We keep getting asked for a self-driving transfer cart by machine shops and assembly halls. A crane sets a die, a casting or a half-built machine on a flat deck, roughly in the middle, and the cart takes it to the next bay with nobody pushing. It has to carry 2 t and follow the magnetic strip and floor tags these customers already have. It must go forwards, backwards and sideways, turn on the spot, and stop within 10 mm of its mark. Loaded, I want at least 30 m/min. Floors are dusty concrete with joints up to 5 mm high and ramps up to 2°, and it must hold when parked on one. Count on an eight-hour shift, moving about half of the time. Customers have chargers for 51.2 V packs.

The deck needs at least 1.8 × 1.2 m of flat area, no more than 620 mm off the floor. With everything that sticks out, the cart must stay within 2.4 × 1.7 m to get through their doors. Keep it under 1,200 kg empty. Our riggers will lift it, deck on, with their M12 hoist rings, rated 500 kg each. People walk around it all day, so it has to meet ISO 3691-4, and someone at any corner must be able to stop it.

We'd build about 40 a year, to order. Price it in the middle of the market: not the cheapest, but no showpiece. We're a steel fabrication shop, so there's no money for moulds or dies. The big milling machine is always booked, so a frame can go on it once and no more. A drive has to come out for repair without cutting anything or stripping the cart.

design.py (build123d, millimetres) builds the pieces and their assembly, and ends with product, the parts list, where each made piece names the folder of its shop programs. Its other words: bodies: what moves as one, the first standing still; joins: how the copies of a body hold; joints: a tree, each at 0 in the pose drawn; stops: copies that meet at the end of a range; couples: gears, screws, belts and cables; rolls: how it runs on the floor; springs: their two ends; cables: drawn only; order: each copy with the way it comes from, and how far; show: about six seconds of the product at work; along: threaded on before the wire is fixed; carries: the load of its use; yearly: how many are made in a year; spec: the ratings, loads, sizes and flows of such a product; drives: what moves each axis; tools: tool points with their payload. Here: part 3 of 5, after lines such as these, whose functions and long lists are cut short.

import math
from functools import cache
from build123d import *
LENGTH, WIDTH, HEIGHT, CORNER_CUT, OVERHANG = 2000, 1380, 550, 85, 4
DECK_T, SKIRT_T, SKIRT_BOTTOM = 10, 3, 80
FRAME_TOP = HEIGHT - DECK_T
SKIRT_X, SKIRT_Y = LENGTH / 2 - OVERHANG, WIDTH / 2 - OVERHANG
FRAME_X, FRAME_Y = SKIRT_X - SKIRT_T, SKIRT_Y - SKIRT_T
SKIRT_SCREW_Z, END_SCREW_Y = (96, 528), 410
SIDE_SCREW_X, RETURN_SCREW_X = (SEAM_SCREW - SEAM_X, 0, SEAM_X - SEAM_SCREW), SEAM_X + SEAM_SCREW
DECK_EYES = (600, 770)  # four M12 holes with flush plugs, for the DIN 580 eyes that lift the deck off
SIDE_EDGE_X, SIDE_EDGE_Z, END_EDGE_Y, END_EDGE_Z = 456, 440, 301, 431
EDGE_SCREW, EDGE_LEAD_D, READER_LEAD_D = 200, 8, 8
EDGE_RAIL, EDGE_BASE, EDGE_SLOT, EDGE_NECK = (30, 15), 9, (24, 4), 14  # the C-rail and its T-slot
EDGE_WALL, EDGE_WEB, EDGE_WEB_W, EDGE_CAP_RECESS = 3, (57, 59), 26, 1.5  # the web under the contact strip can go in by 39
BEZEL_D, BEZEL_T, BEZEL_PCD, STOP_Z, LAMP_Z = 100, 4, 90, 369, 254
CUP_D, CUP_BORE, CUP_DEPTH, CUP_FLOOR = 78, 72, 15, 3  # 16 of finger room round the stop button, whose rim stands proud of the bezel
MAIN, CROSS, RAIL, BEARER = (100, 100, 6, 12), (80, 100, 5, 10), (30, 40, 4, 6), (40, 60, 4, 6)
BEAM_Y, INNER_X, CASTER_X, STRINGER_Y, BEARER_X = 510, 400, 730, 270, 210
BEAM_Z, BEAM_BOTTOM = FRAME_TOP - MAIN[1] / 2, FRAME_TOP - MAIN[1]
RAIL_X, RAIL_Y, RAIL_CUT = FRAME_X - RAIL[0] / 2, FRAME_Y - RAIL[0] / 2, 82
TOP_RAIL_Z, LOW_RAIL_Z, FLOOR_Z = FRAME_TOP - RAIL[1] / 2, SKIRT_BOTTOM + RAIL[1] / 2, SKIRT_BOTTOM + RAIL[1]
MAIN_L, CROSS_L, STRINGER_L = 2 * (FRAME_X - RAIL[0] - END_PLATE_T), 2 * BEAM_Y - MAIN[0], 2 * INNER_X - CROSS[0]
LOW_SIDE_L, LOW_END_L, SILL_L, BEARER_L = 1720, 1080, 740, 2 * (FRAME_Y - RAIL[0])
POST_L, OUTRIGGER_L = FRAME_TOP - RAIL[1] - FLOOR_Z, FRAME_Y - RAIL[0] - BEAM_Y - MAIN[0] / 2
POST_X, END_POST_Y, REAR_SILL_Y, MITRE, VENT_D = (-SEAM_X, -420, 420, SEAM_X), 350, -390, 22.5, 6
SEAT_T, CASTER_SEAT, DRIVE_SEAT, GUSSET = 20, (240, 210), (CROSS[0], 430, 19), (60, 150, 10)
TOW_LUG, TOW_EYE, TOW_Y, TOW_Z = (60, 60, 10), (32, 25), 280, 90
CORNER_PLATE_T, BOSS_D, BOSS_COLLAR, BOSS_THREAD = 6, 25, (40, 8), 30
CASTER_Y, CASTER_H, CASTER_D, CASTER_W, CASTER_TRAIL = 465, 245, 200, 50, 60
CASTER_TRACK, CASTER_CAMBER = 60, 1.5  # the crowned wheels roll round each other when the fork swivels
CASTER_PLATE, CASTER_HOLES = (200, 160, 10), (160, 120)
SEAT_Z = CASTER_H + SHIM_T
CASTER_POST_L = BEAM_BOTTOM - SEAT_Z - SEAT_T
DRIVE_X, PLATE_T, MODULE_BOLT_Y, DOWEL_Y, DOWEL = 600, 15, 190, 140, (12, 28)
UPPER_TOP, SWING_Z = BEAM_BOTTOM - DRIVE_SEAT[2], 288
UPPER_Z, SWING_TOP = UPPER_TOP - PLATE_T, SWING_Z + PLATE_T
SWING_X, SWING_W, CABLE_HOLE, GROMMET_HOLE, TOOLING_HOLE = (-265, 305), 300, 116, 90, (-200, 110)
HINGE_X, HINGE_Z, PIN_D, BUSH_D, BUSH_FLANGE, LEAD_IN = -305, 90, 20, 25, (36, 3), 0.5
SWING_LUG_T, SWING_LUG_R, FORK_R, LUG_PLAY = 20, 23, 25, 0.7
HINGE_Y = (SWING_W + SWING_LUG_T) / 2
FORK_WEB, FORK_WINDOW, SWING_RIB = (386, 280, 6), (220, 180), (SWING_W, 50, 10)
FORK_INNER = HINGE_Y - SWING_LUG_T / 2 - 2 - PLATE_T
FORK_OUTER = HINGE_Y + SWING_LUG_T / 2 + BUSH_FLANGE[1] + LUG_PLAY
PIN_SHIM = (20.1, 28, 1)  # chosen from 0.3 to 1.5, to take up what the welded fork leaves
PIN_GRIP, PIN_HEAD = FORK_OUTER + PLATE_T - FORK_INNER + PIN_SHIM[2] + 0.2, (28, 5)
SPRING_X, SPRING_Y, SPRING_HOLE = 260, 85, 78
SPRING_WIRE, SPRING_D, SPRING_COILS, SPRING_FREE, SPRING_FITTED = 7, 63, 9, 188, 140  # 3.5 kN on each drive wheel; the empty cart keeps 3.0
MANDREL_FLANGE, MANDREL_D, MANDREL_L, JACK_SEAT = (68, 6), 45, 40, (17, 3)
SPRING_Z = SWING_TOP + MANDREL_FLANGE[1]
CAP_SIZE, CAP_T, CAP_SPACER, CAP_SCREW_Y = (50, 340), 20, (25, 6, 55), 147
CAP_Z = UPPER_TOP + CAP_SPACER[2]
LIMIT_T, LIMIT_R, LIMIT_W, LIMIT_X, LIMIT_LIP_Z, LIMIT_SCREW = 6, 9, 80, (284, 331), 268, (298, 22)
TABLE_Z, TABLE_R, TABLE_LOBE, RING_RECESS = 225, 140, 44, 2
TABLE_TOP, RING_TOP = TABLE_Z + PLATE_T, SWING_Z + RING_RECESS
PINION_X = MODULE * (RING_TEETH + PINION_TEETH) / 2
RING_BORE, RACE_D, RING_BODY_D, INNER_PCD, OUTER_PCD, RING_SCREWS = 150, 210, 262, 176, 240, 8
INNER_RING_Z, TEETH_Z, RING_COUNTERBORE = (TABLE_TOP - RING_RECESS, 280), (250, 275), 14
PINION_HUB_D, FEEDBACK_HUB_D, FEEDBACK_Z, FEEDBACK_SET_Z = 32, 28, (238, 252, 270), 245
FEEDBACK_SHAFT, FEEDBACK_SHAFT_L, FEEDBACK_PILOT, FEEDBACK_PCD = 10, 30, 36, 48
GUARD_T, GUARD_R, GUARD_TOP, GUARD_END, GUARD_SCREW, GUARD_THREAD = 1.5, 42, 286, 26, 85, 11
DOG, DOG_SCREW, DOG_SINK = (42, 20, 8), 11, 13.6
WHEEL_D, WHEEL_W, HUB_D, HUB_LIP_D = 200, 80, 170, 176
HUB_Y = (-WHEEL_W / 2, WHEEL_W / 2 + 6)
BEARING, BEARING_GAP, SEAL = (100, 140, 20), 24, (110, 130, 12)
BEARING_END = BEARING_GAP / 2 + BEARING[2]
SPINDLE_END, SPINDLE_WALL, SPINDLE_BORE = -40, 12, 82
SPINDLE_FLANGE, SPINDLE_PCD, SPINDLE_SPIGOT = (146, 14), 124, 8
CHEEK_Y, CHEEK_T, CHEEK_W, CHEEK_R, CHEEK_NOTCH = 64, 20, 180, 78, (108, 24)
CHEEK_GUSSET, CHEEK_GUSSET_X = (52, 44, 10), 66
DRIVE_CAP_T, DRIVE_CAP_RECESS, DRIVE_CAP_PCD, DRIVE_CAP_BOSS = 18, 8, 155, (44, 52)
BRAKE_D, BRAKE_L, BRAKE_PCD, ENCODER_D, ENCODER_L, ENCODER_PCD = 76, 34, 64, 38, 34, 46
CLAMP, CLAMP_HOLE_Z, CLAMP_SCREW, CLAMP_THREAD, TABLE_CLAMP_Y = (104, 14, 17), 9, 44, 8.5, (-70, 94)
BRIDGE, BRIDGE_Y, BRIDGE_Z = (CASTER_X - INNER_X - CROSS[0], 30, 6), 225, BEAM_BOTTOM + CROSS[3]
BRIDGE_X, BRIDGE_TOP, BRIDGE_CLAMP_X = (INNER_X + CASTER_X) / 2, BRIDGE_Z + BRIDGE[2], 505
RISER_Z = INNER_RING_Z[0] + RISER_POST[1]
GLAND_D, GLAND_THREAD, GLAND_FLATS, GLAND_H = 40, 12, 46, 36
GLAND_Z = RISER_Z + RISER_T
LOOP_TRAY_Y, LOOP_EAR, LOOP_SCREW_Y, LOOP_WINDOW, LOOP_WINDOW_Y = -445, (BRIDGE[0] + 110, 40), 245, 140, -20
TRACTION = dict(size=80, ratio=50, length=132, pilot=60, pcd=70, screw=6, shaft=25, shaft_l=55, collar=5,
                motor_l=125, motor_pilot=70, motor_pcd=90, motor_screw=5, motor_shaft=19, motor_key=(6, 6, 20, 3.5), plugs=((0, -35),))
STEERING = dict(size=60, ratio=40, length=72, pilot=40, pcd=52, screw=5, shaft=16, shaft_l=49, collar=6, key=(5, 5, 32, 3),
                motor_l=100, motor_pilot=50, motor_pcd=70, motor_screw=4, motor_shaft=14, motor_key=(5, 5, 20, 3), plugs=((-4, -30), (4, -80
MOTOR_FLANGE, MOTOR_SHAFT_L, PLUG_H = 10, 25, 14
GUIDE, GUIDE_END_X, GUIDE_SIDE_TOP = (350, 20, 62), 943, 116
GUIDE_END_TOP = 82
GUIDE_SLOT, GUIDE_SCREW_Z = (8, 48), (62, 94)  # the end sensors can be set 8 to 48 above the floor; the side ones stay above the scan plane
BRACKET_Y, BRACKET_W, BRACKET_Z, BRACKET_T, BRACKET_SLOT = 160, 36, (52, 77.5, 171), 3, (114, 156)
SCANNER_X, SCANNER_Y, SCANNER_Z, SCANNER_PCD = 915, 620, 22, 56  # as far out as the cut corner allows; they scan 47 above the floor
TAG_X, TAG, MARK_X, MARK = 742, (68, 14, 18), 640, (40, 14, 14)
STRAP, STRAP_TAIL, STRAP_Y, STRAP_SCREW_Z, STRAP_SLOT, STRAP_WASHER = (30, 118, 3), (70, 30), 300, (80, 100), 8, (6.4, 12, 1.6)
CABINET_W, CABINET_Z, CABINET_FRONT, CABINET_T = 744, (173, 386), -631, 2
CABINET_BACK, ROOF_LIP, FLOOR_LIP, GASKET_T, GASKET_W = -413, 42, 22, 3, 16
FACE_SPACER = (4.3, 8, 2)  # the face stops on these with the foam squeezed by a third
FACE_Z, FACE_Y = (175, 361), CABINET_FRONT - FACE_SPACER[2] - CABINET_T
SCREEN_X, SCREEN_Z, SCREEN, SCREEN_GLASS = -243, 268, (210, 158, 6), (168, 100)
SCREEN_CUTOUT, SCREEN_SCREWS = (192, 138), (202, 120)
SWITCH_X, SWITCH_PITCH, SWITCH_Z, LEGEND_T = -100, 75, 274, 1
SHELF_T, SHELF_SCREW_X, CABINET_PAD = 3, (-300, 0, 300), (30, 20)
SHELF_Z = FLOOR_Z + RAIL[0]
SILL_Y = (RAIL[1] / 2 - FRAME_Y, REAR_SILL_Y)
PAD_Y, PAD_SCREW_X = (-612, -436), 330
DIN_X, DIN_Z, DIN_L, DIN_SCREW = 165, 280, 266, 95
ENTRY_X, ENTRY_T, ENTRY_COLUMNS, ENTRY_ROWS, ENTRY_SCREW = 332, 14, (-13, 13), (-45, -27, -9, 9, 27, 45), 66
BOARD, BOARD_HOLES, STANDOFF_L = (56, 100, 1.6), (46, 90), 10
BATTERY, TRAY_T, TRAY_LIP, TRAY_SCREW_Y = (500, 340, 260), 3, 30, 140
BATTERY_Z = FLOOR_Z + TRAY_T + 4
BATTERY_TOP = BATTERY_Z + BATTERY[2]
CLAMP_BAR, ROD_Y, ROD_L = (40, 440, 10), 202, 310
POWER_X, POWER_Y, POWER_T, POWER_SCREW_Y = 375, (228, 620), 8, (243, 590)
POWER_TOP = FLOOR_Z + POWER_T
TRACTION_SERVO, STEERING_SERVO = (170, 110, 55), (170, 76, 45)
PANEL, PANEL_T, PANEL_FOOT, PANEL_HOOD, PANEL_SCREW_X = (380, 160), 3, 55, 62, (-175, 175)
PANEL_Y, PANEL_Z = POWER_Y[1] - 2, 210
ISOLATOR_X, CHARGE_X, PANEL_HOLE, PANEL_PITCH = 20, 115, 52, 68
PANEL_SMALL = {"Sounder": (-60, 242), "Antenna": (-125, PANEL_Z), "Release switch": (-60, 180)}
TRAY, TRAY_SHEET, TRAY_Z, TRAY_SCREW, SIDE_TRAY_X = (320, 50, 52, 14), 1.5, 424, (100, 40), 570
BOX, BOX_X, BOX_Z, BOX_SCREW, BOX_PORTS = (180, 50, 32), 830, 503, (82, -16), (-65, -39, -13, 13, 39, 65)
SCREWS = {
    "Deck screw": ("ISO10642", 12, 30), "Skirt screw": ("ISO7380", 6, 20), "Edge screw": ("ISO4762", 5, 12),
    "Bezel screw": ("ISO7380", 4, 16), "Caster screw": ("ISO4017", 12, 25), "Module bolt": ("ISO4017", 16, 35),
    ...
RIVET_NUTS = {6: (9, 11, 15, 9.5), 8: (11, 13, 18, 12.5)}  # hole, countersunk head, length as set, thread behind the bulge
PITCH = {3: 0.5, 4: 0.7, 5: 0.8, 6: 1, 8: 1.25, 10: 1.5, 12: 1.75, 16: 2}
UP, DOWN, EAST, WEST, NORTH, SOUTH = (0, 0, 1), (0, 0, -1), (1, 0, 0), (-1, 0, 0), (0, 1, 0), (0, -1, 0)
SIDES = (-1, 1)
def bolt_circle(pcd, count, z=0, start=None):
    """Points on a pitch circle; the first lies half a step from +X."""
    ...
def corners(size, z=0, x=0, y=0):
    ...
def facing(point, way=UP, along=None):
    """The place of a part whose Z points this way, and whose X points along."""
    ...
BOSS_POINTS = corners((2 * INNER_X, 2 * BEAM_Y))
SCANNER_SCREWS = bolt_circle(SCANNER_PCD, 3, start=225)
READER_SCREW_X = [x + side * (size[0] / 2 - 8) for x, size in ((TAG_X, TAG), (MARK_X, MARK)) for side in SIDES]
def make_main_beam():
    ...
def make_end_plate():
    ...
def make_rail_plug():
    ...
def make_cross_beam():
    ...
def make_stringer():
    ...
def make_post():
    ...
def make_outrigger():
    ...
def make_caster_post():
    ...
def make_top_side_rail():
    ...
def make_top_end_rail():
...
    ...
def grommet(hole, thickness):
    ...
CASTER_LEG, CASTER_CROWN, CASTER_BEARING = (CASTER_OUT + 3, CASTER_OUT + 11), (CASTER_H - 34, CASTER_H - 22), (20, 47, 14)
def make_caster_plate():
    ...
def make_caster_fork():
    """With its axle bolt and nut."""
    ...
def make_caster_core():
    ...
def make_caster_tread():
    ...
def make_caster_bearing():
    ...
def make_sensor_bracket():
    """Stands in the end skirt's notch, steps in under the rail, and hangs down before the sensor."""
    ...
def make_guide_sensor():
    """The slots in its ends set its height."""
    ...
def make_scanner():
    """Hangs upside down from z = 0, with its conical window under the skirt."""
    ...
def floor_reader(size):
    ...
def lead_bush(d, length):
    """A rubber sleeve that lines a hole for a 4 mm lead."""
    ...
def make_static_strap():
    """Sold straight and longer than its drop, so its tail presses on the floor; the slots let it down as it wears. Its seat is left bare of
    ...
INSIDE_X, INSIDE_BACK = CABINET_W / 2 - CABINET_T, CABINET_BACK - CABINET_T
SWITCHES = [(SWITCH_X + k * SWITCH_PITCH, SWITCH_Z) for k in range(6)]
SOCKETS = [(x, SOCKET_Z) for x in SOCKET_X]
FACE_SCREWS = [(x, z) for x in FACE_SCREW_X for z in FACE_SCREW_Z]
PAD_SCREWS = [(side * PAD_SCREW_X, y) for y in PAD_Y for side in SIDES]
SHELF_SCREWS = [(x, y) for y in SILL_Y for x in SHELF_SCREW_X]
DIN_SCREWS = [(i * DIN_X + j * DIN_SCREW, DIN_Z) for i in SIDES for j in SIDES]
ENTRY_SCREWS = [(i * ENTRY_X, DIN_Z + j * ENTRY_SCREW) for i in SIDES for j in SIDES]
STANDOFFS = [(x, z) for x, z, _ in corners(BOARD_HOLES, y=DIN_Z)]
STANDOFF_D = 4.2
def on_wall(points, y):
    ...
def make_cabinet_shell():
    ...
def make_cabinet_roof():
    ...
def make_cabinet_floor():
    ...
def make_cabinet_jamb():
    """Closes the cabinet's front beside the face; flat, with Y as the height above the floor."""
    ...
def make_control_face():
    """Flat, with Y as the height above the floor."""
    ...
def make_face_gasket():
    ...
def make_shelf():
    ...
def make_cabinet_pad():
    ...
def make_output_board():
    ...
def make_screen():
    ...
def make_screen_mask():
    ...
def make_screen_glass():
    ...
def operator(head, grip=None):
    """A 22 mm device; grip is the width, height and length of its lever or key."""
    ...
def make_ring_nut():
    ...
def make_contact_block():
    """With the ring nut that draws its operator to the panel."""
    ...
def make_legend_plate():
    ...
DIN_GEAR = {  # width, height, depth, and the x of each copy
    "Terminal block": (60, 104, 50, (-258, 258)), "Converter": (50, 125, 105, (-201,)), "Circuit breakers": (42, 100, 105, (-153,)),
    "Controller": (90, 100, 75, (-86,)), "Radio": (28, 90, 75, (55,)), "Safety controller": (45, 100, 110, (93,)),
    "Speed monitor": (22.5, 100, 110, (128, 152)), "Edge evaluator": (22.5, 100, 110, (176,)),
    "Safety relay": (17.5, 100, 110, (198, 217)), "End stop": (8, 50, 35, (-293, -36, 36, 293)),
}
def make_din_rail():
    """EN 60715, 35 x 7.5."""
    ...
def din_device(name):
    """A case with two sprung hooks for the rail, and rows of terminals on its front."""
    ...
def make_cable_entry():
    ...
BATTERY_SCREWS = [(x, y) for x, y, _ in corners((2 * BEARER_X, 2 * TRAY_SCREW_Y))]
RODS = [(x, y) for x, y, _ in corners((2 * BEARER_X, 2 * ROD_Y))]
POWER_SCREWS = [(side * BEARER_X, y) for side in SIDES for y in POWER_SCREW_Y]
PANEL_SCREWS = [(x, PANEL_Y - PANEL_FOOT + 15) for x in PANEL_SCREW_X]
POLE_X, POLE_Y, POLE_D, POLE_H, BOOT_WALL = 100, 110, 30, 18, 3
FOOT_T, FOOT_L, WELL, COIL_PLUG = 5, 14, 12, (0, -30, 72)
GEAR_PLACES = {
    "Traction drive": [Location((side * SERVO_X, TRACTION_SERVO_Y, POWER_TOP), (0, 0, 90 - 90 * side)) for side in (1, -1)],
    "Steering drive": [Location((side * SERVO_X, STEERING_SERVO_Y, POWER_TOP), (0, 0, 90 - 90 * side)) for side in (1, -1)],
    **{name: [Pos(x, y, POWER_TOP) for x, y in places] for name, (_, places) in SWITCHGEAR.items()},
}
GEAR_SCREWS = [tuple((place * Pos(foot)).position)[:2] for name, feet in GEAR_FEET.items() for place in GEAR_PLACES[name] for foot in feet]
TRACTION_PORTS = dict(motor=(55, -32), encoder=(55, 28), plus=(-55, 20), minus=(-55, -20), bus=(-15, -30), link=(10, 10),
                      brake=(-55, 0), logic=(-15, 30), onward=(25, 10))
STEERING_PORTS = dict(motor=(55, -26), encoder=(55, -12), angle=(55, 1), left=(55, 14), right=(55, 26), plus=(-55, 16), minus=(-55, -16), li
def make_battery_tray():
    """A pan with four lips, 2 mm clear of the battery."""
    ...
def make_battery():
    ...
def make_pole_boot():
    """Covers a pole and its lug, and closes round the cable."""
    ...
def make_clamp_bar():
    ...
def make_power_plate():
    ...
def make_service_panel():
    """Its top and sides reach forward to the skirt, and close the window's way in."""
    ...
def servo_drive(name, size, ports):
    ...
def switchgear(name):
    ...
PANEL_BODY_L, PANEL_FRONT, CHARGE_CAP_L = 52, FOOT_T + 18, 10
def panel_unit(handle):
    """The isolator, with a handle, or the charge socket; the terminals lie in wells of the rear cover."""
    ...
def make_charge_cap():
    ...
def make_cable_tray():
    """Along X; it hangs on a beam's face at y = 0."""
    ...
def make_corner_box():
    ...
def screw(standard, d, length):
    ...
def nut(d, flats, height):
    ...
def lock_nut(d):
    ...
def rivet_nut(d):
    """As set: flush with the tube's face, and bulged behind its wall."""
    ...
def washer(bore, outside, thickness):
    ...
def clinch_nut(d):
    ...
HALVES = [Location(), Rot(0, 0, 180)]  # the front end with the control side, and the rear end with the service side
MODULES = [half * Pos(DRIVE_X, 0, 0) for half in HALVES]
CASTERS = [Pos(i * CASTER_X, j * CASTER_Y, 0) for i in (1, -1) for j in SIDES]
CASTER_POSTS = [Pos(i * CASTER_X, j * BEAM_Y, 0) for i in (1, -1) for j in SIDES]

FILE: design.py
AXLE = facing((0, 0, WHEEL_D / 2), NORTH, EAST)
REDUCER = AXLE * facing((0, 0, REDUCER_FACE), DOWN, EAST)
MOTOR = REDUCER * Pos(0, 0, -TRACTION["length"])
BRAKE = MOTOR * Pos(0, 0, -TRACTION["motor_l"])
ENCODER = BRAKE * Location((0, 0, -BRAKE_L), (0, 0, 90))
STEER_REDUCER = Location((PINION_X, 0, TABLE_Z), (0, 0, 180))
STEER_MOTOR = STEER_REDUCER * Pos(0, 0, -STEERING["length"])
FEEDBACK = Pos(-PINION_X, 0, TABLE_Z)
CASTER_AXLE = facing((CASTER_TRAIL, 0, CASTER_D / 2), NORTH, EAST)
CASTER_WHEELS = [CASTER_AXLE * Pos(0, 0, side * CASTER_TRACK / 2) for side in SIDES]
FACE, BACK_WALL = facing((0, FACE_Y, 0), SOUTH, EAST), facing((0, INSIDE_BACK, DIN_Z), SOUTH, EAST)
SERVICE = facing((0, PANEL_Y, PANEL_Z), NORTH, WEST)
SCANNER = Location((-SCANNER_X, -SCANNER_Y, FLOOR_Z), (0, 0, 180))


def within(frames, places):
    return [frame * place for frame in frames for place in places]


def both(*places):
    return within(HALVES, places)


def in_modules(*places):
    return within(MODULES, places)


def at(points, way=UP, frame=Location()):
    return [frame * facing(point, way) for point in points]


def lengthwise(x, y, z):
    """A tube across the cart, with its -Y face toward +X."""
    return Location((x, y, z), (0, 0, 90))


def upright(x, y, z, inward):
    """A tube on end, with its +Y face inward."""
    return facing((x, y, z), Vector(UP).cross(Vector(inward)), UP)


def standing(x, y, z):
    """A plate upright along the cart, from y toward -Y."""
    return facing((x, y, z), SOUTH, EAST)


SIDE_EDGES = both(*[Location((side * SIDE_EDGE_X, -SKIRT_Y, SIDE_EDGE_Z), (0, 0, 180)) for side in SIDES])
END_EDGES = both(*[Location((SKIRT_X, side * END_EDGE_Y, END_EDGE_Z), (0, 0, -90)) for side in SIDES])
EDGES = SIDE_EDGES + END_EDGES
CUPS = both(*BEZELS)
STOP_CUPS, LAMP_CUPS = both(*BEZELS[:2]), both(*BEZELS[2:])
FACE_SWITCHES = [FACE * Pos(x, z, LEGEND_T) for x, z in SWITCHES]
BEHIND_SWITCHES = within(FACE_SWITCHES, [Pos(0, 0, -LEGEND_T - CABINET_T)])
FACE_SOCKETS = [FACE * Pos(x, z, 0) for x, z in SOCKETS]
CABLE_TRAYS = both(*[Location((side * SIDE_TRAY_X, -BEAM_Y - MAIN[0] / 2, TRAY_Z), (0, 0, 180)) for side in SIDES], lengthwise(INNER_X - CROSS[0] / 2, 0, TRAY_Z))
CORNER_BOXES = both(*[standing(side * BOX_X, -BEAM_Y - MAIN[0] / 2, BOX_Z) for side in SIDES])
END_GUIDES = both(lengthwise(GUIDE_END_X, 0, GUIDE_END_TOP))
SIDE_GUIDES = both(Pos(0, RAIL[0] + GUIDE[1] / 2 - FRAME_Y, GUIDE_SIDE_TOP))
PANEL_UNITS = [SERVICE * Pos(-x, 0, 0) for x in (ISOLATOR_X, CHARGE_X)]
PANEL_DEVICES = {name: SERVICE * Pos(-x, z - PANEL_Z, 0) for name, (x, z) in PANEL_SMALL.items()}
CABLE_CLAMPS = (in_modules(*[facing((0, y, TABLE_Z), DOWN, EAST) for y in TABLE_CLAMP_Y])
                + [Location((side * BRIDGE_CLAMP_X, BRIDGE_Y, BRIDGE_TOP), (0, 0, 90 + 90 * side)) for side in (1, -1)])
LOOP_TRAYS = [Pos(BRIDGE_X, 0, BEAM_BOTTOM - GUARD_T), facing((-BRIDGE_X, 0, BEAM_BOTTOM), DOWN, WEST)]
HINGE_SIDES = [Location(), Location((2 * HINGE_X, 0, 0), (0, 0, 180))]
UPPER_MANDREL_Z = SPRING_Z + SPRING_FITTED + MANDREL_FLANGE[1]
IN_CUP, BEHIND_CUP = Pos(0, 0, -CUP_DEPTH), Pos(0, 0, -CUP_DEPTH - CUP_FLOOR)

PLACES = {
    # frame
    "Main beam": both(Pos(0, -BEAM_Y, BEAM_Z)),
    "Cross beam": both(*[lengthwise(x, 0, BEAM_Z) for x in (INNER_X, CASTER_X)]),
    "Stringer": both(Pos(0, -STRINGER_Y, BEAM_Z)),
    "Lifting boss": at(at_height(BOSS_POINTS, BEAM_BOTTOM)),
    "Outrigger": both(*[facing((x, RAIL[0] + OUTRIGGER_L / 2 - FRAME_Y, TOP_RAIL_Z), UP, NORTH) for x in (0, *POST_X)]),
    "Top side rail": both(Pos(0, -RAIL_Y, TOP_RAIL_Z)),
    "Top end rail": both(lengthwise(RAIL_X, 0, TOP_RAIL_Z)),
    "Top corner rail": both(*[Location((FRAME_X - RAIL_CUT / 2, side * (FRAME_Y - RAIL_CUT / 2), TOP_RAIL_Z), (0, 0, 90 + 45 * side)) * Pos(0, RAIL[0] / 2, 0) for side in SIDES]),
    "Post": both(*[upright(x, -RAIL_Y, FLOOR_Z + POST_L / 2, NORTH) for x in POST_X]) + both(*[upright(RAIL_X, side * END_POST_Y, FLOOR_Z + POST_L / 2, WEST) for side in SIDES]),
    "Lower side rail": both(Pos(0, -RAIL_Y, LOW_RAIL_Z)),
    "Lower end rail": both(lengthwise(RAIL_X, 0, LOW_RAIL_Z)),
    "Corner plate": both(Pos(SCANNER_X, SCANNER_Y, FLOOR_Z), facing((SCANNER_X, -SCANNER_Y, FLOOR_Z + CORNER_PLATE_T), DOWN, EAST)),
    "Bearer": [lengthwise(side * BEARER_X, 0, FLOOR_Z - BEARER[1] / 2) for side in SIDES],
    "Sill": [facing((0, y, FLOOR_Z + RAIL[0] / 2), SOUTH, EAST) for y in SILL_Y],
    "Caster post": within(CASTER_POSTS, [upright(0, 0, BEAM_BOTTOM - CASTER_POST_L / 2, NORTH)]),
    "Caster seat": within(CASTERS, [Pos(0, 0, SEAT_Z)]),
    "Caster gusset": (within(CASTER_POSTS, both(standing(MAIN[0] / 2, GUSSET[2] / 2, SEAT_Z + SEAT_T)))
                      + both(*[facing((side * CASTER_X - 2 * GUSSET[2], MAIN[0] / 2 - BEAM_Y, SEAT_Z + SEAT_T), EAST, NORTH) for side in SIDES])),
    "Tow lug": both(*[Pos(FRAME_X - RAIL[0], side * TOW_Y, TOW_Z) for side in SIDES]),
    "Drive seat": both(facing((INNER_X, 0, BEAM_BOTTOM), DOWN, EAST), facing((CASTER_X, 0, BEAM_BOTTOM), DOWN, WEST)),
    "Cable bridge": [Location((side * BRIDGE_X, BRIDGE_Y, BRIDGE_Z), (0, 0, 90 - 90 * side)) for side in (1, -1)],
    # deck and skirts
    "Deck": [Pos(0, 0, FRAME_TOP)],
    "Deck screw": at(at_height(BOSS_POINTS, HEIGHT - (DECK_SINK - 2.24 * 12) / 2)),
    "Deck plug": at(corners(DECK_EYES, HEIGHT)),
    "Control skirt": [standing(0, -FRAME_Y, 0)],
    "Service skirt": [HALVES[1] * standing(0, -FRAME_Y, 0)],
    "End skirt": HALVES,
    "Skirt screw": both(*at([(x, -SKIRT_Y, z) for x in (*SIDE_SCREW_X, -RETURN_SCREW_X, RETURN_SCREW_X) for z in SKIRT_SCREW_Z], SOUTH),
                        *at([(SKIRT_X, side * END_SCREW_Y, z) for side in SIDES for z in SKIRT_SCREW_Z], EAST)),
    "Side edge rail": SIDE_EDGES,
    "Side edge cushion": SIDE_EDGES,
    "Side edge strip": within(SIDE_EDGES, [Pos(0, EDGE_WEB[1], 0)]),
    "Side edge cap": within(SIDE_EDGES, [facing((side * SIDE_BODY_L / 2, 0, 0), (side, 0, 0), NORTH) for side in SIDES]),
    "End edge rail": END_EDGES,
    "End edge cushion": END_EDGES,
    "End edge strip": within(END_EDGES, [Pos(0, EDGE_WEB[1], 0)]),
    "End edge cap": within(END_EDGES, [facing((side * END_BODY_L / 2, 0, 0), (side, 0, 0), NORTH) for side in SIDES]),
    "Edge bush": within(EDGES, at([(0, -SKIRT_T, 0)], SOUTH)),
    "Edge screw": within(EDGES, at([(side * EDGE_SCREW, -SKIRT_T, 0) for side in SIDES], SOUTH)),
    "Bezel": CUPS,
    "Bezel screw": within(CUPS, at(bolt_circle(BEZEL_PCD, 4, BEZEL_T))),
    "Bezel nut": within(CUPS, at(bolt_circle(BEZEL_PCD, 4, -SKIRT_T), DOWN)),
    "Corner stop": within(STOP_CUPS, [IN_CUP]),
    "Corner contacts": within(STOP_CUPS, [BEHIND_CUP]),
    "Lamp": within(LAMP_CUPS, [IN_CUP]),
    "Lamp nut": within(LAMP_CUPS, [BEHIND_CUP]),
    # casters
    "Caster shim": within(CASTERS, [Pos(0, 0, CASTER_H)]),
    "Caster plate": CASTERS,
    "Caster fork": CASTERS,
    "Caster core": within(CASTERS, CASTER_WHEELS),
    "Caster tread": within(CASTERS, CASTER_WHEELS),
    "Caster bearing": within(within(CASTERS, CASTER_WHEELS), [Pos(0, 0, side * (CASTER_W - CASTER_BEARING[2]) / 2) for side in SIDES]),
    "Caster screw": within(CASTERS, at(corners(CASTER_HOLES, CASTER_H - CASTER_PLATE[2]), DOWN)),
    # suspension
    "Upper plate": in_modules(Pos(0, 0, UPPER_Z)),
    "Fork lug": in_modules(*[standing(HINGE_X, side * (y + PLATE_T / 2) + PLATE_T / 2, HINGE_Z) for side in SIDES for y in (FORK_INNER, FORK_OUTER)]),
    "Fork web": in_modules(facing((HINGE_X - FORK_R, 0, UPPER_Z), WEST, SOUTH)),

    "Dowel": in_modules(*at(at_height(DOWELS, UPPER_Z))),
    "Grommet": in_modules(Pos(0, 0, UPPER_Z)),
    "Module bolt": in_modules(*at(at_height(MODULE_BOLTS, UPPER_Z - 3), DOWN)),
    "Module washer": in_modules(*at(at_height(MODULE_BOLTS, UPPER_Z), DOWN)),
    "Hinge pin": in_modules(*within(HINGE_SIDES, at([(HINGE_X, -FORK_OUTER - PLATE_T, HINGE_Z)], NORTH))),
    "Pin shim": in_modules(*within(HINGE_SIDES, at([(HINGE_X, -FORK_INNER, HINGE_Z)], NORTH))),
    "Pin circlip": in_modules(*within(HINGE_SIDES, at([(HINGE_X, PIN_GRIP - FORK_OUTER - PLATE_T, HINGE_Z)], NORTH))),
    "Swing plate": in_modules(facing((0, 0, SWING_TOP), DOWN, EAST)),
    "Swing rib": in_modules(facing((SWING_X[0] + SWING_RIB[2], 0, SWING_Z), WEST, SOUTH)),
    "Ring grommet": in_modules(Pos(0, 0, RING_TOP), Pos(0, 0, TABLE_Z)),
    "Swing lug": in_modules(*[standing(HINGE_X, side * HINGE_Y + SWING_LUG_T / 2, HINGE_Z) for side in SIDES]),
    "Hinge bush": in_modules(*within(HINGE_SIDES, at([(HINGE_X, -HINGE_Y - SWING_LUG_T / 2, HINGE_Z)], NORTH))),
    "Spring": in_modules(*at(at_height(SPRINGS, SPRING_Z))),
    "Mandrel": in_modules(*at(at_height(SPRINGS, SWING_TOP))) + in_modules(*at(at_height(SPRINGS, UPPER_MANDREL_Z), DOWN)),
    "Bump stop": in_modules(Pos(SPRING_X, 0, SWING_TOP)),
    "Mandrel screw": in_modules(*at(at_height([*SPRINGS, (SPRING_X, 0)], SWING_Z), DOWN)),
    "Cap spacer": in_modules(*at(at_height(CAP_SCREWS, UPPER_TOP))),
    "Spring cap": in_modules(Pos(0, 0, CAP_Z)),
    "Cap screw": in_modules(*at(at_height(CAP_SCREWS, CAP_Z + CAP_T))),
    "Jack screw": in_modules(*at(at_height(SPRINGS, UPPER_MANDREL_Z - JACK_SEAT[1] + SCREWS["Jack screw"][2]))),
    "Jack nut": in_modules(*at(at_height(SPRINGS, CAP_Z + CAP_T))),
    "Limit plate": MODULES,
    "Limit plate screw": in_modules(*at(at_height(LIMIT_SCREWS, UPPER_TOP))),
    "Limit plate nut": in_modules(*at(at_height(LIMIT_SCREWS, UPPER_Z - LIMIT_T), DOWN)),
    # steering
    "Geared ring": MODULES,
    "Inner ring": MODULES,
    "Outer ring screw": in_modules(*at(bolt_circle(OUTER_PCD, RING_SCREWS, SWING_TOP))),
    "Inner ring screw": in_modules(*at(bolt_circle(INNER_PCD, RING_SCREWS, INNER_RING_Z[1] - RING_COUNTERBORE))),
    "Limit dog": in_modules(facing((0, OUTER_PCD / 2, TEETH_Z[0]), DOWN, EAST)),
    "Limit bolt": in_modules(*at(at_height(LIMIT_BOLTS, TEETH_Z[0] - DOG[2] + (DOG_SINK - 2.24 * 6) / 2), DOWN)),
    "Turntable": in_modules(Pos(0, 0, TABLE_Z)),
    "Cheek": in_modules(standing(0, CHEEK_Y + CHEEK_T, WHEEL_D / 2)),
    "Cheek gusset": in_modules(*[facing((side * CHEEK_GUSSET_X - CHEEK_GUSSET[2] / 2, CHEEK_Y, TABLE_Z), EAST, SOUTH) for side in SIDES]),
    "Stop screw": in_modules(*at(at_height(STOP_SCREWS, TABLE_TOP))),
    "Limit switch": in_modules(*at(at_height(LIMIT_SWITCHES, TABLE_TOP))),
    "Switch nut": in_modules(*at(at_height(LIMIT_SWITCHES, TABLE_Z), DOWN)),
    **{name: in_modules(STEER_REDUCER) for name in ("Steering reducer", "Steering output", "Steering input", "Steering key", "Steering pinion")},
    **{name: in_modules(STEER_MOTOR) for name in ("Steering motor", "Steering rotor", "Steering motor key")},
    "Steering reducer screw": in_modules(*at(at_height(REDUCER_SCREWS, TABLE_TOP))),
    "Steering motor screw": in_modules(*at(bolt_circle(STEERING["motor_pcd"], 4, -MOTOR_FLANGE), DOWN, STEER_MOTOR)),
    "Pinion washer": in_modules(Pos(PINION_X, 0, TEETH_Z[1])),
    "Pinion screw": in_modules(Pos(PINION_X, 0, TEETH_Z[1] + 2)),
    **{name: in_modules(FEEDBACK) for name in ("Feedback encoder", "Feedback shaft", "Feedback pinion")},
    "Feedback screw": in_modules(*at(at_height(FEEDBACK_SCREWS, TABLE_TOP))),
    "Set screw": in_modules(facing((1 - PINION_X - FEEDBACK_SHAFT / 2 - SCREWS["Set screw"][2], 0, FEEDBACK_SET_Z), WEST)),
    "Gear guard": in_modules(*both(Pos(0, 0, TABLE_Z))),
    "Guard screw": in_modules(*both(*[Pos(0, 0, TABLE_Z) * on_flank(GUARD_SCREW, GUARD_T, 1, j) for j in SIDES])),
    "Cable clamp": CABLE_CLAMPS,
    "Cable guard": in_modules(Pos(0, 0, TABLE_Z - CLAMP[2] - GUARD_T)),
    "Clamp screw": [clamp * Pos(side * CLAMP_SCREW, 0, CLAMP[2] + (GUARD_T if k < 4 else 0)) for k, clamp in enumerate(CABLE_CLAMPS) for side in SIDES],
    "Riser post": in_modules(*at(at_height(RISER_POSTS, INNER_RING_Z[0]))),
    "Riser plate": in_modules(Pos(0, 0, RISER_Z)),
    "Riser screw": in_modules(*at(at_height(RISER_POSTS, GLAND_Z))),
    "Riser gland": in_modules(Pos(0, 0, GLAND_Z)),
    "Gland nut": in_modules(facing((0, 0, RISER_Z), DOWN)),
    "Loop tray": LOOP_TRAYS,
    "Loop grommet": within(LOOP_TRAYS, [Pos(DRIVE_X - BRIDGE_X, LOOP_WINDOW_Y, 0)]),
    "Loop tray screw": both(*at(at_height(LOOP_SCREWS, BEAM_BOTTOM - GUARD_T), DOWN, Pos(BRIDGE_X, 0, 0))),
    # traction
    **{name: in_modules(AXLE) for name in ("Spindle", "Hub", "Tyre", "Drive cap", "Inner spacer", "Outer spacer")},
    **{name: in_modules(AXLE * Pos(0, 0, BEARING_GAP / 2), AXLE * Pos(0, 0, -BEARING_END)) for name in ("Bearing inner ring", "Bearing outer ring")},
    "Seal": in_modules(AXLE * Pos(0, 0, HUB_Y[1] - SEAL[2])),
    "Spindle circlip": in_modules(AXLE * Pos(0, 0, -BEARING_END - 3)),
    "Spindle screw": in_modules(*at(bolt_circle(SPINDLE_PCD, 6, CHEEK_Y + CHEEK_T, 0), UP, AXLE)),
    "Drive cap screw": in_modules(*at(bolt_circle(DRIVE_CAP_PCD, 6, CAP_FACE), DOWN, AXLE)),
    "Spline plug": in_modules(AXLE * Pos(0, 0, CAP_END)),
    **{name: in_modules(REDUCER) for name in ("Traction reducer", "Traction output", "Traction input")},
    "Traction reducer screw": in_modules(*at(bolt_circle(TRACTION["pcd"], 4, SPINDLE_END), DOWN, AXLE)),
    **{name: in_modules(MOTOR) for name in ("Traction motor", "Traction rotor", "Traction motor key")},
    "Traction motor screw": in_modules(*at(bolt_circle(TRACTION["motor_pcd"], 4, -MOTOR_FLANGE), DOWN, MOTOR)),
    **{name: in_modules(BRAKE) for name in ("Brake", "Brake disc")},
    "Brake screw": in_modules(*at(bolt_circle(BRAKE_PCD, 3, -BRAKE_L, 30), DOWN, BRAKE)),
    "Traction encoder": in_modules(ENCODER),
    "Encoder screw": in_modules(*at(bolt_circle(ENCODER_PCD, 2, -2), DOWN, ENCODER)),
    # sensors
    "Sensor bracket": both(*[Pos(0, side * BRACKET_Y, 0) for side in SIDES]),
    "Bracket screw": both(*at([(FRAME_X + BRACKET_T, side * BRACKET_Y, SKIRT_SCREW_Z[0]) for side in SIDES], EAST)),
    "Guide sensor": END_GUIDES + SIDE_GUIDES,
    "End guide screw": within(END_GUIDES, at([(side * BRACKET_Y, -GUIDE[1] / 2 - BRACKET_T, GUIDE_SCREW_Z[0] - GUIDE_END_TOP) for side in SIDES], SOUTH)),
    "End guide nut": within(END_GUIDES, at([(side * BRACKET_Y, GUIDE[1] / 2, GUIDE_SCREW_Z[0] - GUIDE_END_TOP) for side in SIDES], NORTH)),
    "Side guide screw": within(SIDE_GUIDES, at([(side * BRACKET_Y, GUIDE[1] / 2, GUIDE_SCREW_Z[1] - GUIDE_SIDE_TOP) for side in SIDES], NORTH)),
    "Scanner": both(SCANNER),
    "Scanner screw": both(*at(at_height(SCANNER_SCREWS, CORNER_PLATE_T), UP, SCANNER)),
    "Tag reader": [Pos(TAG_X, -RAIL_Y, SKIRT_BOTTOM)],
    "Landmark sensor": [Pos(MARK_X, -RAIL_Y, SKIRT_BOTTOM)],
    "Reader bush": at([(x, -RAIL_Y, FLOOR_Z) for x in (TAG_X, MARK_X)]),
    "Reader screw": at([(x, -RAIL_Y, SKIRT_BOTTOM - 9) for x in READER_SCREW_X], DOWN),
    "Static strap": [Pos(BEARER_X + BEARER[0] / 2, STRAP_Y, 0)],
    "Strap washer": at([(BEARER_X + BEARER[0] / 2 + STRAP[2], STRAP_Y, z) for z in STRAP_SCREW_Z], EAST),
    "Strap screw": at([(BEARER_X + BEARER[0] / 2 + STRAP[2] + STRAP_WASHER[2], STRAP_Y, z) for z in STRAP_SCREW_Z], EAST),
    # cabinet
    "Shelf": [Pos(0, 0, SHELF_Z)],
    "Shelf screw": at(at_height(SHELF_SCREWS, SHELF_Z + SHELF_T)),
    "Cabinet pad": [Pos(0, y, SHELF_Z + SHELF_T + CABINET_PAD[1] / 2) for y in PAD_Y],
    "Pad screw": at(at_height(PAD_SCREWS, SHELF_Z), DOWN),
    "Pad nut": at(at_height(PAD_SCREWS, CABINET_Z[0] + CABINET_T)),
    **{name: [Location()] for name in ("Cabinet shell", "Cabinet roof", "Cabinet floor", "Service panel")},
    "Face nut": at(on_wall(FACE_SCREWS, CABINET_FRONT + CABINET_T), NORTH),
    "Cabinet jamb": [standing(0, CABINET_FRONT + CABINET_T, 0)],
    "Face gasket": [standing(0, CABINET_FRONT, 0)],
    "Face spacer": at(on_wall(FACE_SCREWS, CABINET_FRONT), SOUTH),
    "Control face": [standing(0, CABINET_FRONT - FACE_SPACER[2], 0)],
    "Face screw": at(on_wall(FACE_SCREWS, FACE_Y), SOUTH),
    **{name: [FACE * Pos(SCREEN_X, SCREEN_Z, 0)] for name in ("Screen", "Screen mask", "Screen glass")},
    "Screen screw": at(corners(SCREEN_SCREWS, -CABINET_T, SCREEN_X, SCREEN_Z), DOWN, FACE),
    "Legend plate": within(FACE_SWITCHES, [Pos(0, 0, -LEGEND_T)]),
    "Key switch": FACE_SWITCHES[:1],
    "Red button": FACE_SWITCHES[1:2],
    "Black button": FACE_SWITCHES[2:3],
    "Selector": FACE_SWITCHES[3:5],
    "Panel stop": FACE_SWITCHES[5:],
    "Key contacts": BEHIND_SWITCHES[:1],
    "Button contacts": BEHIND_SWITCHES[1:3],
    "Selector contacts": BEHIND_SWITCHES[3:5],
    "Stop contacts": BEHIND_SWITCHES[5:],
    "Panel socket": FACE_SOCKETS,
    "Socket nut": within(FACE_SOCKETS, [Pos(0, 0, -CABINET_T)]),
    "DIN rail": [BACK_WALL * Pos(side * DIN_X, 0, 0) for side in SIDES],
    "Rail nut": at(on_wall(DIN_SCREWS, CABINET_BACK), NORTH),
    "Rail screw": at(on_wall(DIN_SCREWS, INSIDE_BACK - 1), SOUTH),
    **{name: [BACK_WALL * Pos(x, 0, 0) for x in size[3]] for name, size in DIN_GEAR.items()},
    "Standoff": at(on_wall(STANDOFFS, CABINET_BACK), SOUTH),
    "Output board": [BACK_WALL * Pos(0, 0, STANDOFF_L - CABINET_T)],
    "Board screw": at(on_wall(STANDOFFS, CABINET_BACK - STANDOFF_L - BOARD[2]), SOUTH),
    "Cable entry": [facing((side * ENTRY_X, CABINET_BACK, DIN_Z), NORTH, WEST) for side in SIDES],
    "Entry nut": at(on_wall(ENTRY_SCREWS, INSIDE_BACK), SOUTH),
    "Entry screw": at(on_wall(ENTRY_SCREWS, CABINET_BACK + ENTRY_T), NORTH),
    # battery and power plate
    "Battery tray": [Pos(0, 0, FLOOR_Z)],
    "Battery tray screw": at(at_height(BATTERY_SCREWS, FLOOR_Z + TRAY_T)),
    "Battery": [Pos(0, 0, BATTERY_Z)],
    "Pole boot": [Pos(side * POLE_X, POLE_Y, BATTERY_TOP) for side in SIDES],
    "Rod rivet nut": at(at_height(RODS, FLOOR_Z)),
    "Tie rod": at(at_height(RODS, FLOOR_Z - RIVET_NUTS[8][2] - 2 + ROD_L)),
    "Clamp bar": [Pos(side * BEARER_X, 0, BATTERY_TOP) for side in SIDES],
    "Rod nut": at(at_height(RODS, FLOOR_Z)),
    "Clamp bar nut": at(at_height(RODS, BATTERY_TOP + CLAMP_BAR[2])),
    "Power plate": [Pos(0, 0, FLOOR_Z)],
    "Power plate screw": at(at_height(POWER_SCREWS, POWER_TOP)),
    **GEAR_PLACES,
    "Gear screw": at(at_height(GEAR_SCREWS, POWER_TOP + FOOT_T)),
    "Panel screw": at(at_height(PANEL_SCREWS, POWER_TOP + PANEL_T)),
    "Isolator": PANEL_UNITS[:1],
    "Charge socket": PANEL_UNITS[1:],
    "Charge cap": [PANEL_UNITS[1] * Pos(0, 0, PANEL_FRONT)],
    "Socket screw": within(PANEL_UNITS, at([(0, side * PANEL_PITCH / 2, FOOT_T) for side in SIDES])),
    "Socket lock nut": within(PANEL_UNITS, at([(0, side * PANEL_PITCH / 2, -PANEL_T) for side in SIDES], DOWN)),
    **{name: [place] for name, place in PANEL_DEVICES.items()},
    "Service nut": [PANEL_DEVICES[name] * Pos(0, 0, -PANEL_T) for name in ("Sounder", "Antenna")],
    "Release contacts": [PANEL_DEVICES["Release switch"] * Pos(0, 0, -PANEL_T)],
    "Cable tray": CABLE_TRAYS,
    "Cable tray screw": within(CABLE_TRAYS, at([(side * TRAY_SCREW[0], TRAY_SHEET, TRAY_SCREW[1]) for side in SIDES], NORTH)),
    "Corner box": CORNER_BOXES,
    "Box screw": within(CORNER_BOXES, at([(side * BOX_SCREW[0], BOX_SCREW[1], BOX[2]) for side in SIDES])),
}


def on_ends(name, length):
    return within(PLACES[name], [facing((side * length / 2, 0, 0), (side, 0, 0), NORTH) for side in SIDES])


OPEN_RAILS = {"Lower side rail": LOW_SIDE_L, "Lower end rail": LOW_END_L, "Sill": SILL_L}
GRIPS = {"Skirt screw": SKIRT_T, "Bracket screw": BRACKET_T, "Side guide screw": GUIDE[1], "Shelf screw": SHELF_T, "Battery tray screw": TRAY_T,
         "Power plate screw": POWER_T, "Strap screw": STRAP[2] + STRAP_WASHER[2]}
PLACES["Rivet nut"] = [place * Pos(0, 0, -grip) for name, grip in GRIPS.items() for place in PLACES[name]]
PLACES["End plate"] = on_ends("Main beam", MAIN_L)
PLACES["Rail plug"] = [place for name, length in OPEN_RAILS.items() for place in on_ends(name, length)]


def placed(name, piece=None):
    piece = screw(*SCREWS[name]) if piece is None else piece
    return [place * piece for place in PLACES[name]]


if __name__ == "__main__":
    assembly = Compound(children=[
        *placed("Main beam", make_main_beam()),  # Main beam
        *placed("End plate", make_end_plate()),  # End plate
        *placed("Cross beam", make_cross_beam()),  # Cross beam
        *placed("Stringer", make_stringer()),  # Stringer
        *placed("Lifting boss", make_lifting_boss()),  # Lifting boss
        *placed("Outrigger", make_outrigger()),  # Outrigger
        *placed("Top side rail", make_top_side_rail()),  # Top side rail
        *placed("Top end rail", make_top_end_rail()),  # Top end rail
        *placed("Top corner rail", make_top_corner_rail()),  # Top corner rail
        *placed("Post", make_post()),  # Post
        *placed("Lower side rail", make_lower_side_rail()),  # Lower side rail
        *placed("Lower end rail", make_lower_end_rail()),  # Lower end rail
        *placed("Corner plate", make_corner_plate()),  # Corner plate
        *placed("Bearer", make_bearer()),  # Bearer
        *placed("Sill", make_sill()),  # Sill
        *placed("Rail plug", make_rail_plug()),  # Rail plug
        *placed("Rivet nut", rivet_nut(6)),  # Rivet nut
        *placed("Rod rivet nut", rivet_nut(8)),  # Rod rivet nut
        *placed("Caster post", make_caster_post()),  # Caster post
        *placed("Caster seat", make_caster_seat()),  # Caster seat
        *placed("Caster gusset", make_caster_gusset()),  # Caster gusset
        *placed("Drive seat", make_drive_seat()),  # Drive seat
        *placed("Tow lug", make_tow_lug()),  # Tow lug
        *placed("Cable bridge", make_cable_bridge()),  # Cable bridge
        *placed("Deck", make_deck()),  # Deck
        *placed("Deck screw"),  # Deck screw
        *placed("Deck plug"),  # Deck plug
        *placed("Control skirt", make_control_skirt()),  # Control skirt
        *placed("Service skirt", make_service_skirt()),  # Service skirt
        *placed("End skirt", make_end_skirt()),  # End skirt
        *placed("Skirt screw"),  # Skirt screw
        *placed("Side edge rail", edge_rail(SIDE_BODY_L)),  # Side edge rail
        *placed("Side edge cushion", edge_cushion(SIDE_BODY_L)),  # Side edge cushion
        *placed("Side edge strip", contact_strip(SIDE_BODY_L)),  # Side edge strip
        *placed("Side edge cap", make_edge_cap()),  # Side edge cap
        *placed("End edge rail", edge_rail(END_BODY_L)),  # End edge rail
        *placed("End edge cushion", edge_cushion(END_BODY_L)),  # End edge cushion
        *placed("End edge strip", contact_strip(END_BODY_L)),  # End edge strip
        *placed("End edge cap", make_edge_cap()),  # End edge cap
        *placed("Edge bush", lead_bush(EDGE_LEAD_D, SKIRT_T + EDGE_BASE - 0.5)),  # Edge bush
        *placed("Edge screw"),  # Edge screw
        *placed("Bezel", make_bezel()),  # Bezel
        *placed("Bezel screw"),  # Bezel screw
        *placed("Bezel nut", lock_nut(4)),  # Bezel nut
        *placed("Corner stop", operator("stop")),  # Corner stop
        *placed("Corner contacts", make_contact_block()),  # Corner contacts
        *placed("Lamp", operator("lamp")),  # Lamp
        *placed("Lamp nut", make_ring_nut()),  # Lamp nut
        *placed("Caster shim", make_caster_shim()),  # Caster shim
        *placed("Caster plate", make_caster_plate()),  # Caster plate
        *placed("Caster fork", make_caster_fork()),  # Caster fork
        *placed("Caster core", make_caster_core()),  # Caster core
        *placed("Caster tread", make_caster_tread()),  # Caster tread
        *placed("Caster bearing", make_caster_bearing()),  # Caster bearing
        *placed("Caster screw"),  # Caster screw
        *placed("Upper plate", make_upper_plate()),  # Upper plate
        *placed("Fork lug", make_fork_lug()),  # Fork lug
        *placed("Fork web", make_fork_web()),  # Fork web
        *placed("Dowel", make_dowel()),  # Dowel
        *placed("Grommet", grommet(GROMMET_HOLE, PLATE_T)),  # Grommet
        *placed("Module bolt"),  # Module bolt
        *placed("Module washer", washer(17, 30, 3)),  # Module washer
        *placed("Hinge pin", make_hinge_pin()),  # Hinge pin
        *placed("Pin shim", washer(*PIN_SHIM)),  # Pin shim
        *placed("Pin circlip", circlip(PIN_GROOVE[0], 25, 1.2)),  # Pin circlip
        *placed("Swing plate", make_swing_plate()),  # Swing plate
        *placed("Swing lug", make_swing_lug()),  # Swing lug
        *placed("Swing rib", make_swing_rib()),  # Swing rib
        *placed("Ring grommet", grommet(CABLE_HOLE, PLATE_T - RING_RECESS)),  # Ring grommet
        *placed("Hinge bush", make_hinge_bush()),  # Hinge bush
        *placed("Spring", make_spring()),  # Spring
        *placed("Mandrel", make_mandrel()),  # Mandrel
        *placed("Bump stop", make_bump_stop()),  # Bump stop
        *placed("Mandrel screw"),  # Mandrel screw
        *placed("Cap spacer", make_cap_spacer()),  # Cap spacer
        *placed("Spring cap", make_spring_cap()),  # Spring cap
        *placed("Cap screw"),  # Cap screw
        *placed("Jack screw"),  # Jack screw
        *placed("Jack nut", nut(16, 24, 8)),  # Jack nut
        *placed("Limit plate", make_limit_plate()),  # Limit plate
        *placed("Limit plate screw"),  # Limit plate screw
        *placed("Limit plate nut", lock_nut(8)),  # Limit plate nut
        *placed("Geared ring", make_geared_ring()),  # Geared ring
        *placed("Inner ring", make_inner_ring()),  # Inner ring
        *placed("Outer ring screw"),  # Outer ring screw
        *placed("Inner ring screw"),  # Inner ring screw
        *placed("Limit dog", make_limit_dog()),  # Limit dog
        *placed("Limit bolt"),  # Limit bolt
        *placed("Turntable", make_turntable()),  # Turntable
        *placed("Cheek", make_cheek()),  # Cheek
        *placed("Cheek gusset", make_cheek_gusset()),  # Cheek gusset
        *placed("Stop screw"),  # Stop screw
        *placed("Limit switch", make_limit_switch()),  # Limit switch
        *placed("Switch nut", nut(12, 18, 6)),  # Switch nut
        *placed("Steering reducer", reducer_case(STEERING)),  # Steering reducer
        *placed("Steering output", reducer_output(STEERING)),  # Steering output
        *placed("Steering input", reducer_input(STEERING)),  # Steering input
        *placed("Steering key", key(STEERING)),  # Steering key
        *placed("Steering pinion", make_steering_pinion()),  # Steering pinion
        *placed("Steering motor", motor_case(STEERING)),  # Steering motor
        *placed("Steering rotor", motor_rotor(STEERING)),  # Steering rotor
        *placed("Steering motor key", key(motor_end(STEERING))),  # Steering motor key
        *placed("Steering reducer screw"),  # Steering reducer screw
        *placed("Steering motor screw"),  # Steering motor screw
        *placed("Pinion washer", washer(5.3, 24, 2)),  # Pinion washer
        *placed("Pinion screw"),  # Pinion screw
        *placed("Feedback encoder", make_feedback_encoder()),  # Feedback encoder
        *placed("Feedback shaft", make_feedback_shaft()),  # Feedback shaft
        *placed("Feedback pinion", make_feedback_pinion()),  # Feedback pinion
        *placed("Feedback screw"),  # Feedback screw
        *placed("Set screw"),  # Set screw
        *placed("Gear guard", make_gear_guard()),  # Gear guard
        *placed("Guard screw"),  # Guard screw
        *placed("Cable clamp", make_cable_clamp()),  # Cable clamp
        *placed("Cable guard", make_cable_guard()),  # Cable guard
        *placed("Clamp screw"),  # Clamp screw
        *placed("Riser post", make_riser_post()),  # Riser post
        *placed("Riser plate", make_riser_plate()),  # Riser plate
        *placed("Riser screw"),  # Riser screw
        *placed("Riser gland", make_riser_gland()),  # Riser gland
        *placed("Gland nut", nut(GLAND_D, GLAND_FLATS, 7)),  # Gland nut
        *placed("Loop tray", make_loop_tray()),  # Loop tray
        *placed("Loop grommet", grommet(LOOP_WINDOW, GUARD_T)),  # Loop grommet
        *placed("Loop tray screw"),  # Loop tray screw
        *placed("Spindle", make_spindle()),  # Spindle
        *placed("Hub", make_hub()),  # Hub
        *placed("Tyre", make_tyre()),  # Tyre
        *placed("Drive cap", make_drive_cap()),  # Drive cap
        *placed("Inner spacer", make_inner_spacer()),  # Inner spacer
        *placed("Outer spacer", make_outer_spacer()),  # Outer spacer
        *placed("Bearing inner ring", make_bearing_inner()),  # Bearing inner ring

        *placed("Bearing outer ring", make_bearing_outer()),  # Bearing outer ring
        *placed("Seal", make_seal()),  # Seal
        *placed("Spindle circlip", circlip(SPINDLE_GROOVE[0], 111, 3)),  # Spindle circlip
        *placed("Spindle screw"),  # Spindle screw
        *placed("Drive cap screw"),  # Drive cap screw
        *placed("Spline plug", make_spline_plug()),  # Spline plug
        *placed("Traction reducer", reducer_case(TRACTION)),  # Traction reducer
        *placed("Traction output", reducer_output(TRACTION)),  # Traction output
        *placed("Traction input", reducer_input(TRACTION)),  # Traction input
        *placed("Traction reducer screw"),  # Traction reducer screw
        *placed("Traction motor", motor_case(TRACTION)),  # Traction motor
        *placed("Traction rotor", motor_rotor(TRACTION)),  # Traction rotor
        *placed("Traction motor key", key(motor_end(TRACTION))),  # Traction motor key
        *placed("Traction motor screw"),  # Traction motor screw
        *placed("Brake", make_brake()),  # Brake
        *placed("Brake disc", make_brake_disc()),  # Brake disc
        *placed("Brake screw"),  # Brake screw
        *placed("Traction encoder", make_traction_encoder()),  # Traction encoder
        *placed("Encoder screw"),  # Encoder screw
        *placed("Sensor bracket", make_sensor_bracket()),  # Sensor bracket
        *placed("Bracket screw"),  # Bracket screw
        *placed("Guide sensor", make_guide_sensor()),  # Guide sensor
        *placed("End guide screw"),  # End guide screw
        *placed("End guide nut", lock_nut(6)),  # End guide nut
        *placed("Side guide screw"),  # Side guide screw
        *placed("Scanner", make_scanner()),  # Scanner
        *placed("Scanner screw"),  # Scanner screw
        *placed("Tag reader", floor_reader(TAG)),  # Tag reader
        *placed("Landmark sensor", floor_reader(MARK)),  # Landmark sensor
        *placed("Reader bush", lead_bush(READER_LEAD_D, RAIL[1] - 0.5)),  # Reader bush
        *placed("Reader screw"),  # Reader screw
        *placed("Static strap", make_static_strap()),  # Static strap
        *placed("Strap washer", washer(*STRAP_WASHER)),  # Strap washer
        *placed("Strap screw"),  # Strap screw
        *placed("Shelf", make_shelf()),  # Shelf
        *placed("Shelf screw"),  # Shelf screw
        *placed("Cabinet pad", make_cabinet_pad()),  # Cabinet pad
        *placed("Pad screw"),  # Pad screw
        *placed("Pad nut", clinch_nut(6)),  # Pad nut
        *placed("Cabinet shell", make_cabinet_shell()),  # Cabinet shell
        *placed("Cabinet roof", make_cabinet_roof()),  # Cabinet roof
        *placed("Cabinet floor", make_cabinet_floor()),  # Cabinet floor
        *placed("Cabinet jamb", make_cabinet_jamb()),  # Cabinet jamb
        *placed("Service panel", make_service_panel()),  # Service panel
        *placed("Face nut", clinch_nut(4)),  # Face nut
        *placed("Face gasket", make_face_gasket()),  # Face gasket
        *placed("Face spacer", washer(*FACE_SPACER)),  # Face spacer
        *placed("Control face", make_control_face()),  # Control face
        *placed("Face screw"),  # Face screw
        *placed("Screen", make_screen()),  # Screen
        *placed("Screen mask", make_screen_mask()),  # Screen mask
        *placed("Screen glass", make_screen_glass()),  # Screen glass
        *placed("Screen screw"),  # Screen screw
        *placed("Legend plate", make_legend_plate()),  # Legend plate
        *placed("Key switch", operator("knob", (2.5, 22, 26))),  # Key switch
        *placed("Red button", operator("button")),  # Red button
        *placed("Black button", operator("button")),  # Black button
        *placed("Selector", operator("knob", (7, 22, 16))),  # Selector
        *placed("Panel stop", operator("stop")),  # Panel stop
        *placed("Key contacts", make_contact_block()),  # Key contacts
        *placed("Button contacts", make_contact_block()),  # Button contacts
        *placed("Selector contacts", make_contact_block()),  # Selector contacts
        *placed("Stop contacts", make_contact_block()),  # Stop contacts
        *placed("Panel socket", operator("socket")),  # Panel socket
        *placed("Socket nut", make_ring_nut()),  # Socket nut
        *placed("DIN rail", make_din_rail()),  # DIN rail
        *placed("Rail nut", clinch_nut(5)),  # Rail nut
        *placed("Rail screw"),  # Rail screw
        *placed("Terminal block", din_device("Terminal block")),  # Terminal block
        *placed("Converter", din_device("Converter")),  # Converter
        *placed("Circuit breakers", din_device("Circuit breakers")),  # Circuit breakers
        *placed("Safety relay", din_device("Safety relay")),  # Safety relay
        *placed("Safety controller", din_device("Safety controller")),  # Safety controller
        *placed("Speed monitor", din_device("Speed monitor")),  # Speed monitor
        *placed("Edge evaluator", din_device("Edge evaluator")),  # Edge evaluator
        *placed("Radio", din_device("Radio")),  # Radio
        *placed("Controller", din_device("Controller")),  # Controller
        *placed("End stop", din_device("End stop")),  # End stop
        *placed("Standoff", washer(3, STANDOFF_D, STANDOFF_L)),  # Standoff
        *placed("Output board", make_output_board()),  # Output board
        *placed("Board screw"),  # Board screw
        *placed("Cable entry", make_cable_entry()),  # Cable entry
        *placed("Entry nut", clinch_nut(5)),  # Entry nut
        *placed("Entry screw"),  # Entry screw
        *placed("Battery tray", make_battery_tray()),  # Battery tray
        *placed("Battery tray screw"),  # Battery tray screw
        *placed("Battery", make_battery()),  # Battery
        *placed("Pole boot", make_pole_boot()),  # Pole boot
        *placed("Tie rod", screw("ROD", 8, ROD_L)),  # Tie rod
        *placed("Clamp bar", make_clamp_bar()),  # Clamp bar
        *placed("Rod nut", nut(8, 13, 6.8)),  # Rod nut
        *placed("Clamp bar nut", lock_nut(8)),  # Clamp bar nut
        *placed("Power plate", make_power_plate()),  # Power plate
        *placed("Power plate screw"),  # Power plate screw
        *placed("Traction drive", servo_drive("Traction drive", TRACTION_SERVO, TRACTION_PORTS)),  # Traction drive
        *placed("Steering drive", servo_drive("Steering drive", STEERING_SERVO, STEERING_PORTS)),  # Steering drive
        *placed("Bus bar", switchgear("Bus bar")),  # Bus bar
        *placed("Branch fuses", switchgear("Branch fuses")),  # Branch fuses
        *placed("Brake terminal", switchgear("Brake terminal")),  # Brake terminal
        *placed("Contactor", switchgear("Contactor")),  # Contactor
        *placed("Precharge resistor", switchgear("Precharge resistor")),  # Precharge resistor
        *placed("Chopper", switchgear("Chopper")),  # Chopper
        *placed("Fuse", switchgear("Fuse")),  # Fuse
        *placed("Control fuse", switchgear("Control fuse")),  # Control fuse
        *placed("Charge fuse", switchgear("Charge fuse")),  # Charge fuse
        *placed("Standby battery", switchgear("Standby battery")),  # Standby battery
        *placed("Gear screw"),  # Gear screw
        *placed("Panel screw"),  # Panel screw
        *placed("Isolator", panel_unit(handle=True)),  # Isolator
        *placed("Charge socket", panel_unit(handle=False)),  # Charge socket
        *placed("Charge cap", make_charge_cap()),  # Charge cap
        *placed("Socket screw"),  # Socket screw
        *placed("Socket lock nut", lock_nut(5)),  # Socket lock nut
        *placed("Sounder", operator("sounder")),  # Sounder
        *placed("Antenna", operator("antenna")),  # Antenna
        *placed("Release switch", operator("knob", (2.5, 22, 26))),  # Release switch
        *placed("Release contacts", make_contact_block()),  # Release contacts
        *placed("Service nut", make_ring_nut()),  # Service nut
        *placed("Cable tray", make_cable_tray()),  # Cable tray
        *placed("Cable tray screw"),  # Cable tray screw
        *placed("Corner box", make_corner_box()),  # Corner box
        *placed("Box screw"),  # Box screw
    ])


# ---------------------------------------------------------------- pieces

YELLOW, GREY, BLACK, ZINC, STEEL = "#f8d81c paint", "#c6c8cc paint", "#1c1c1e paint", "zinc steel", "blackened steel"
S235, S355, C45, DC01, EPDM = "mild steel S235", "structural steel S355", "steel C45", "steel DC01", "rubber EPDM"
MADE = [
    (S355, YELLOW, ["Main beam", "End plate", "Cross beam", "Stringer", "Lifting boss", "Caster post", "Caster seat", "Caster gusset", "Drive seat", "Tow lug"]),
    (S235, YELLOW, ["Outrigger", "Top side rail", "Top end rail", "Top corner rail", "Post", "Lower side rail", "Lower end rail", "Corner plate",
                    "Bearer", "Sill", "Cable bridge", "Deck", "Control skirt", "Service skirt", "End skirt"]),
    (S355, "#34363a paint", ["Upper plate", "Fork lug", "Fork web", "Swing plate", "Swing lug", "Swing rib", "Turntable", "Cheek", "Cheek gusset"]),
    (S355, ZINC, ["Spring cap", "Cap spacer", "Limit dog"]),
    (S235, ZINC, ["Limit plate", "Clamp bar"]),
    (S235, BLACK, ["Sensor bracket", "Battery tray"]),
    (S235, GREY, ["Service panel"]),
    (S235, "#f4efd2 paint", ["Shelf"]),
    (C45, ZINC, ["Hinge pin", "Mandrel", "Bump stop"]),
    (C45, STEEL, ["Spindle", "Hub", "Drive cap", "Inner spacer", "Outer spacer", "Steering pinion"]),
    (DC01, GREY, ["Cabinet shell", "Cabinet roof", "Cabinet floor", "Cabinet jamb", "Control face"]),
    ("foam", "black rubber", ["Face gasket"]),
    ("aluminium 6063-T6", "black anodised aluminium", ["Cabinet pad"]),
    ("aluminium 5052-H32", "aluminium", ["Power plate"]),
    ("galvanised steel DX51D", ZINC, ["Cable tray", "Gear guard", "Cable guard", "Caster shim", "Riser plate", "Loop tray"]),
    ("acetal (POM)", "black plastic", ["Bezel", "Feedback pinion"]),
    ("phosphor bronze", "bronze", ["Hinge bush"]),
    ("spring steel", STEEL, ["Spring"]),
    ("FR4", "green", ["Output board"]),
]


def tapped(points, d, depth, way=UP, pitch=None, male=False):
    return [{"male": male, "d": d, "pitch": pitch or PITCH[d], "from": list(p), "to": list(Vector(p) + Vector(way) * depth)} for p in points]


def bought(name, finish, grams, threads=(), **more):
    return {"bought": name, "finish": finish, "grams": grams, **({"threads": threads} if threads else {}), **more}


def gear_motor(name, unit, reducer, motor, grams):
    case = tapped(bolt_circle(unit["pcd"], 4), unit["screw"], 12, DOWN) + tapped(bolt_circle(unit["motor_pcd"], 4, -unit["length"]), unit["motor_screw"], 12)
    rear = tapped(bolt_circle(BRAKE_PCD, 3, -unit["motor_l"], 30), 4, 10) if unit is TRACTION else ()
    parallel_key = lambda size: {"bought": "parallel key DIN 6885 A {}x{}x{}".format(*size), "finish": "steel", "material": C45}
    return {
        f"{name} reducer": bought(reducer, "#c8321e paint", grams[0], case),
        f"{name} output": bought(reducer, "steel", grams[1], tapped([(0, 0, unit["shaft_l"])], 5, 15, DOWN)),
        f"{name} input": bought(reducer, "steel", grams[2]),
        f"{name} motor": bought(motor, BLACK, grams[3], rear),
        f"{name} rotor": bought(motor, "steel", grams[4]),
        **({f"{name} key": parallel_key(unit["key"])} if "key" in unit else {}),
        f"{name} motor key": parallel_key(unit["motor_key"]),
    }
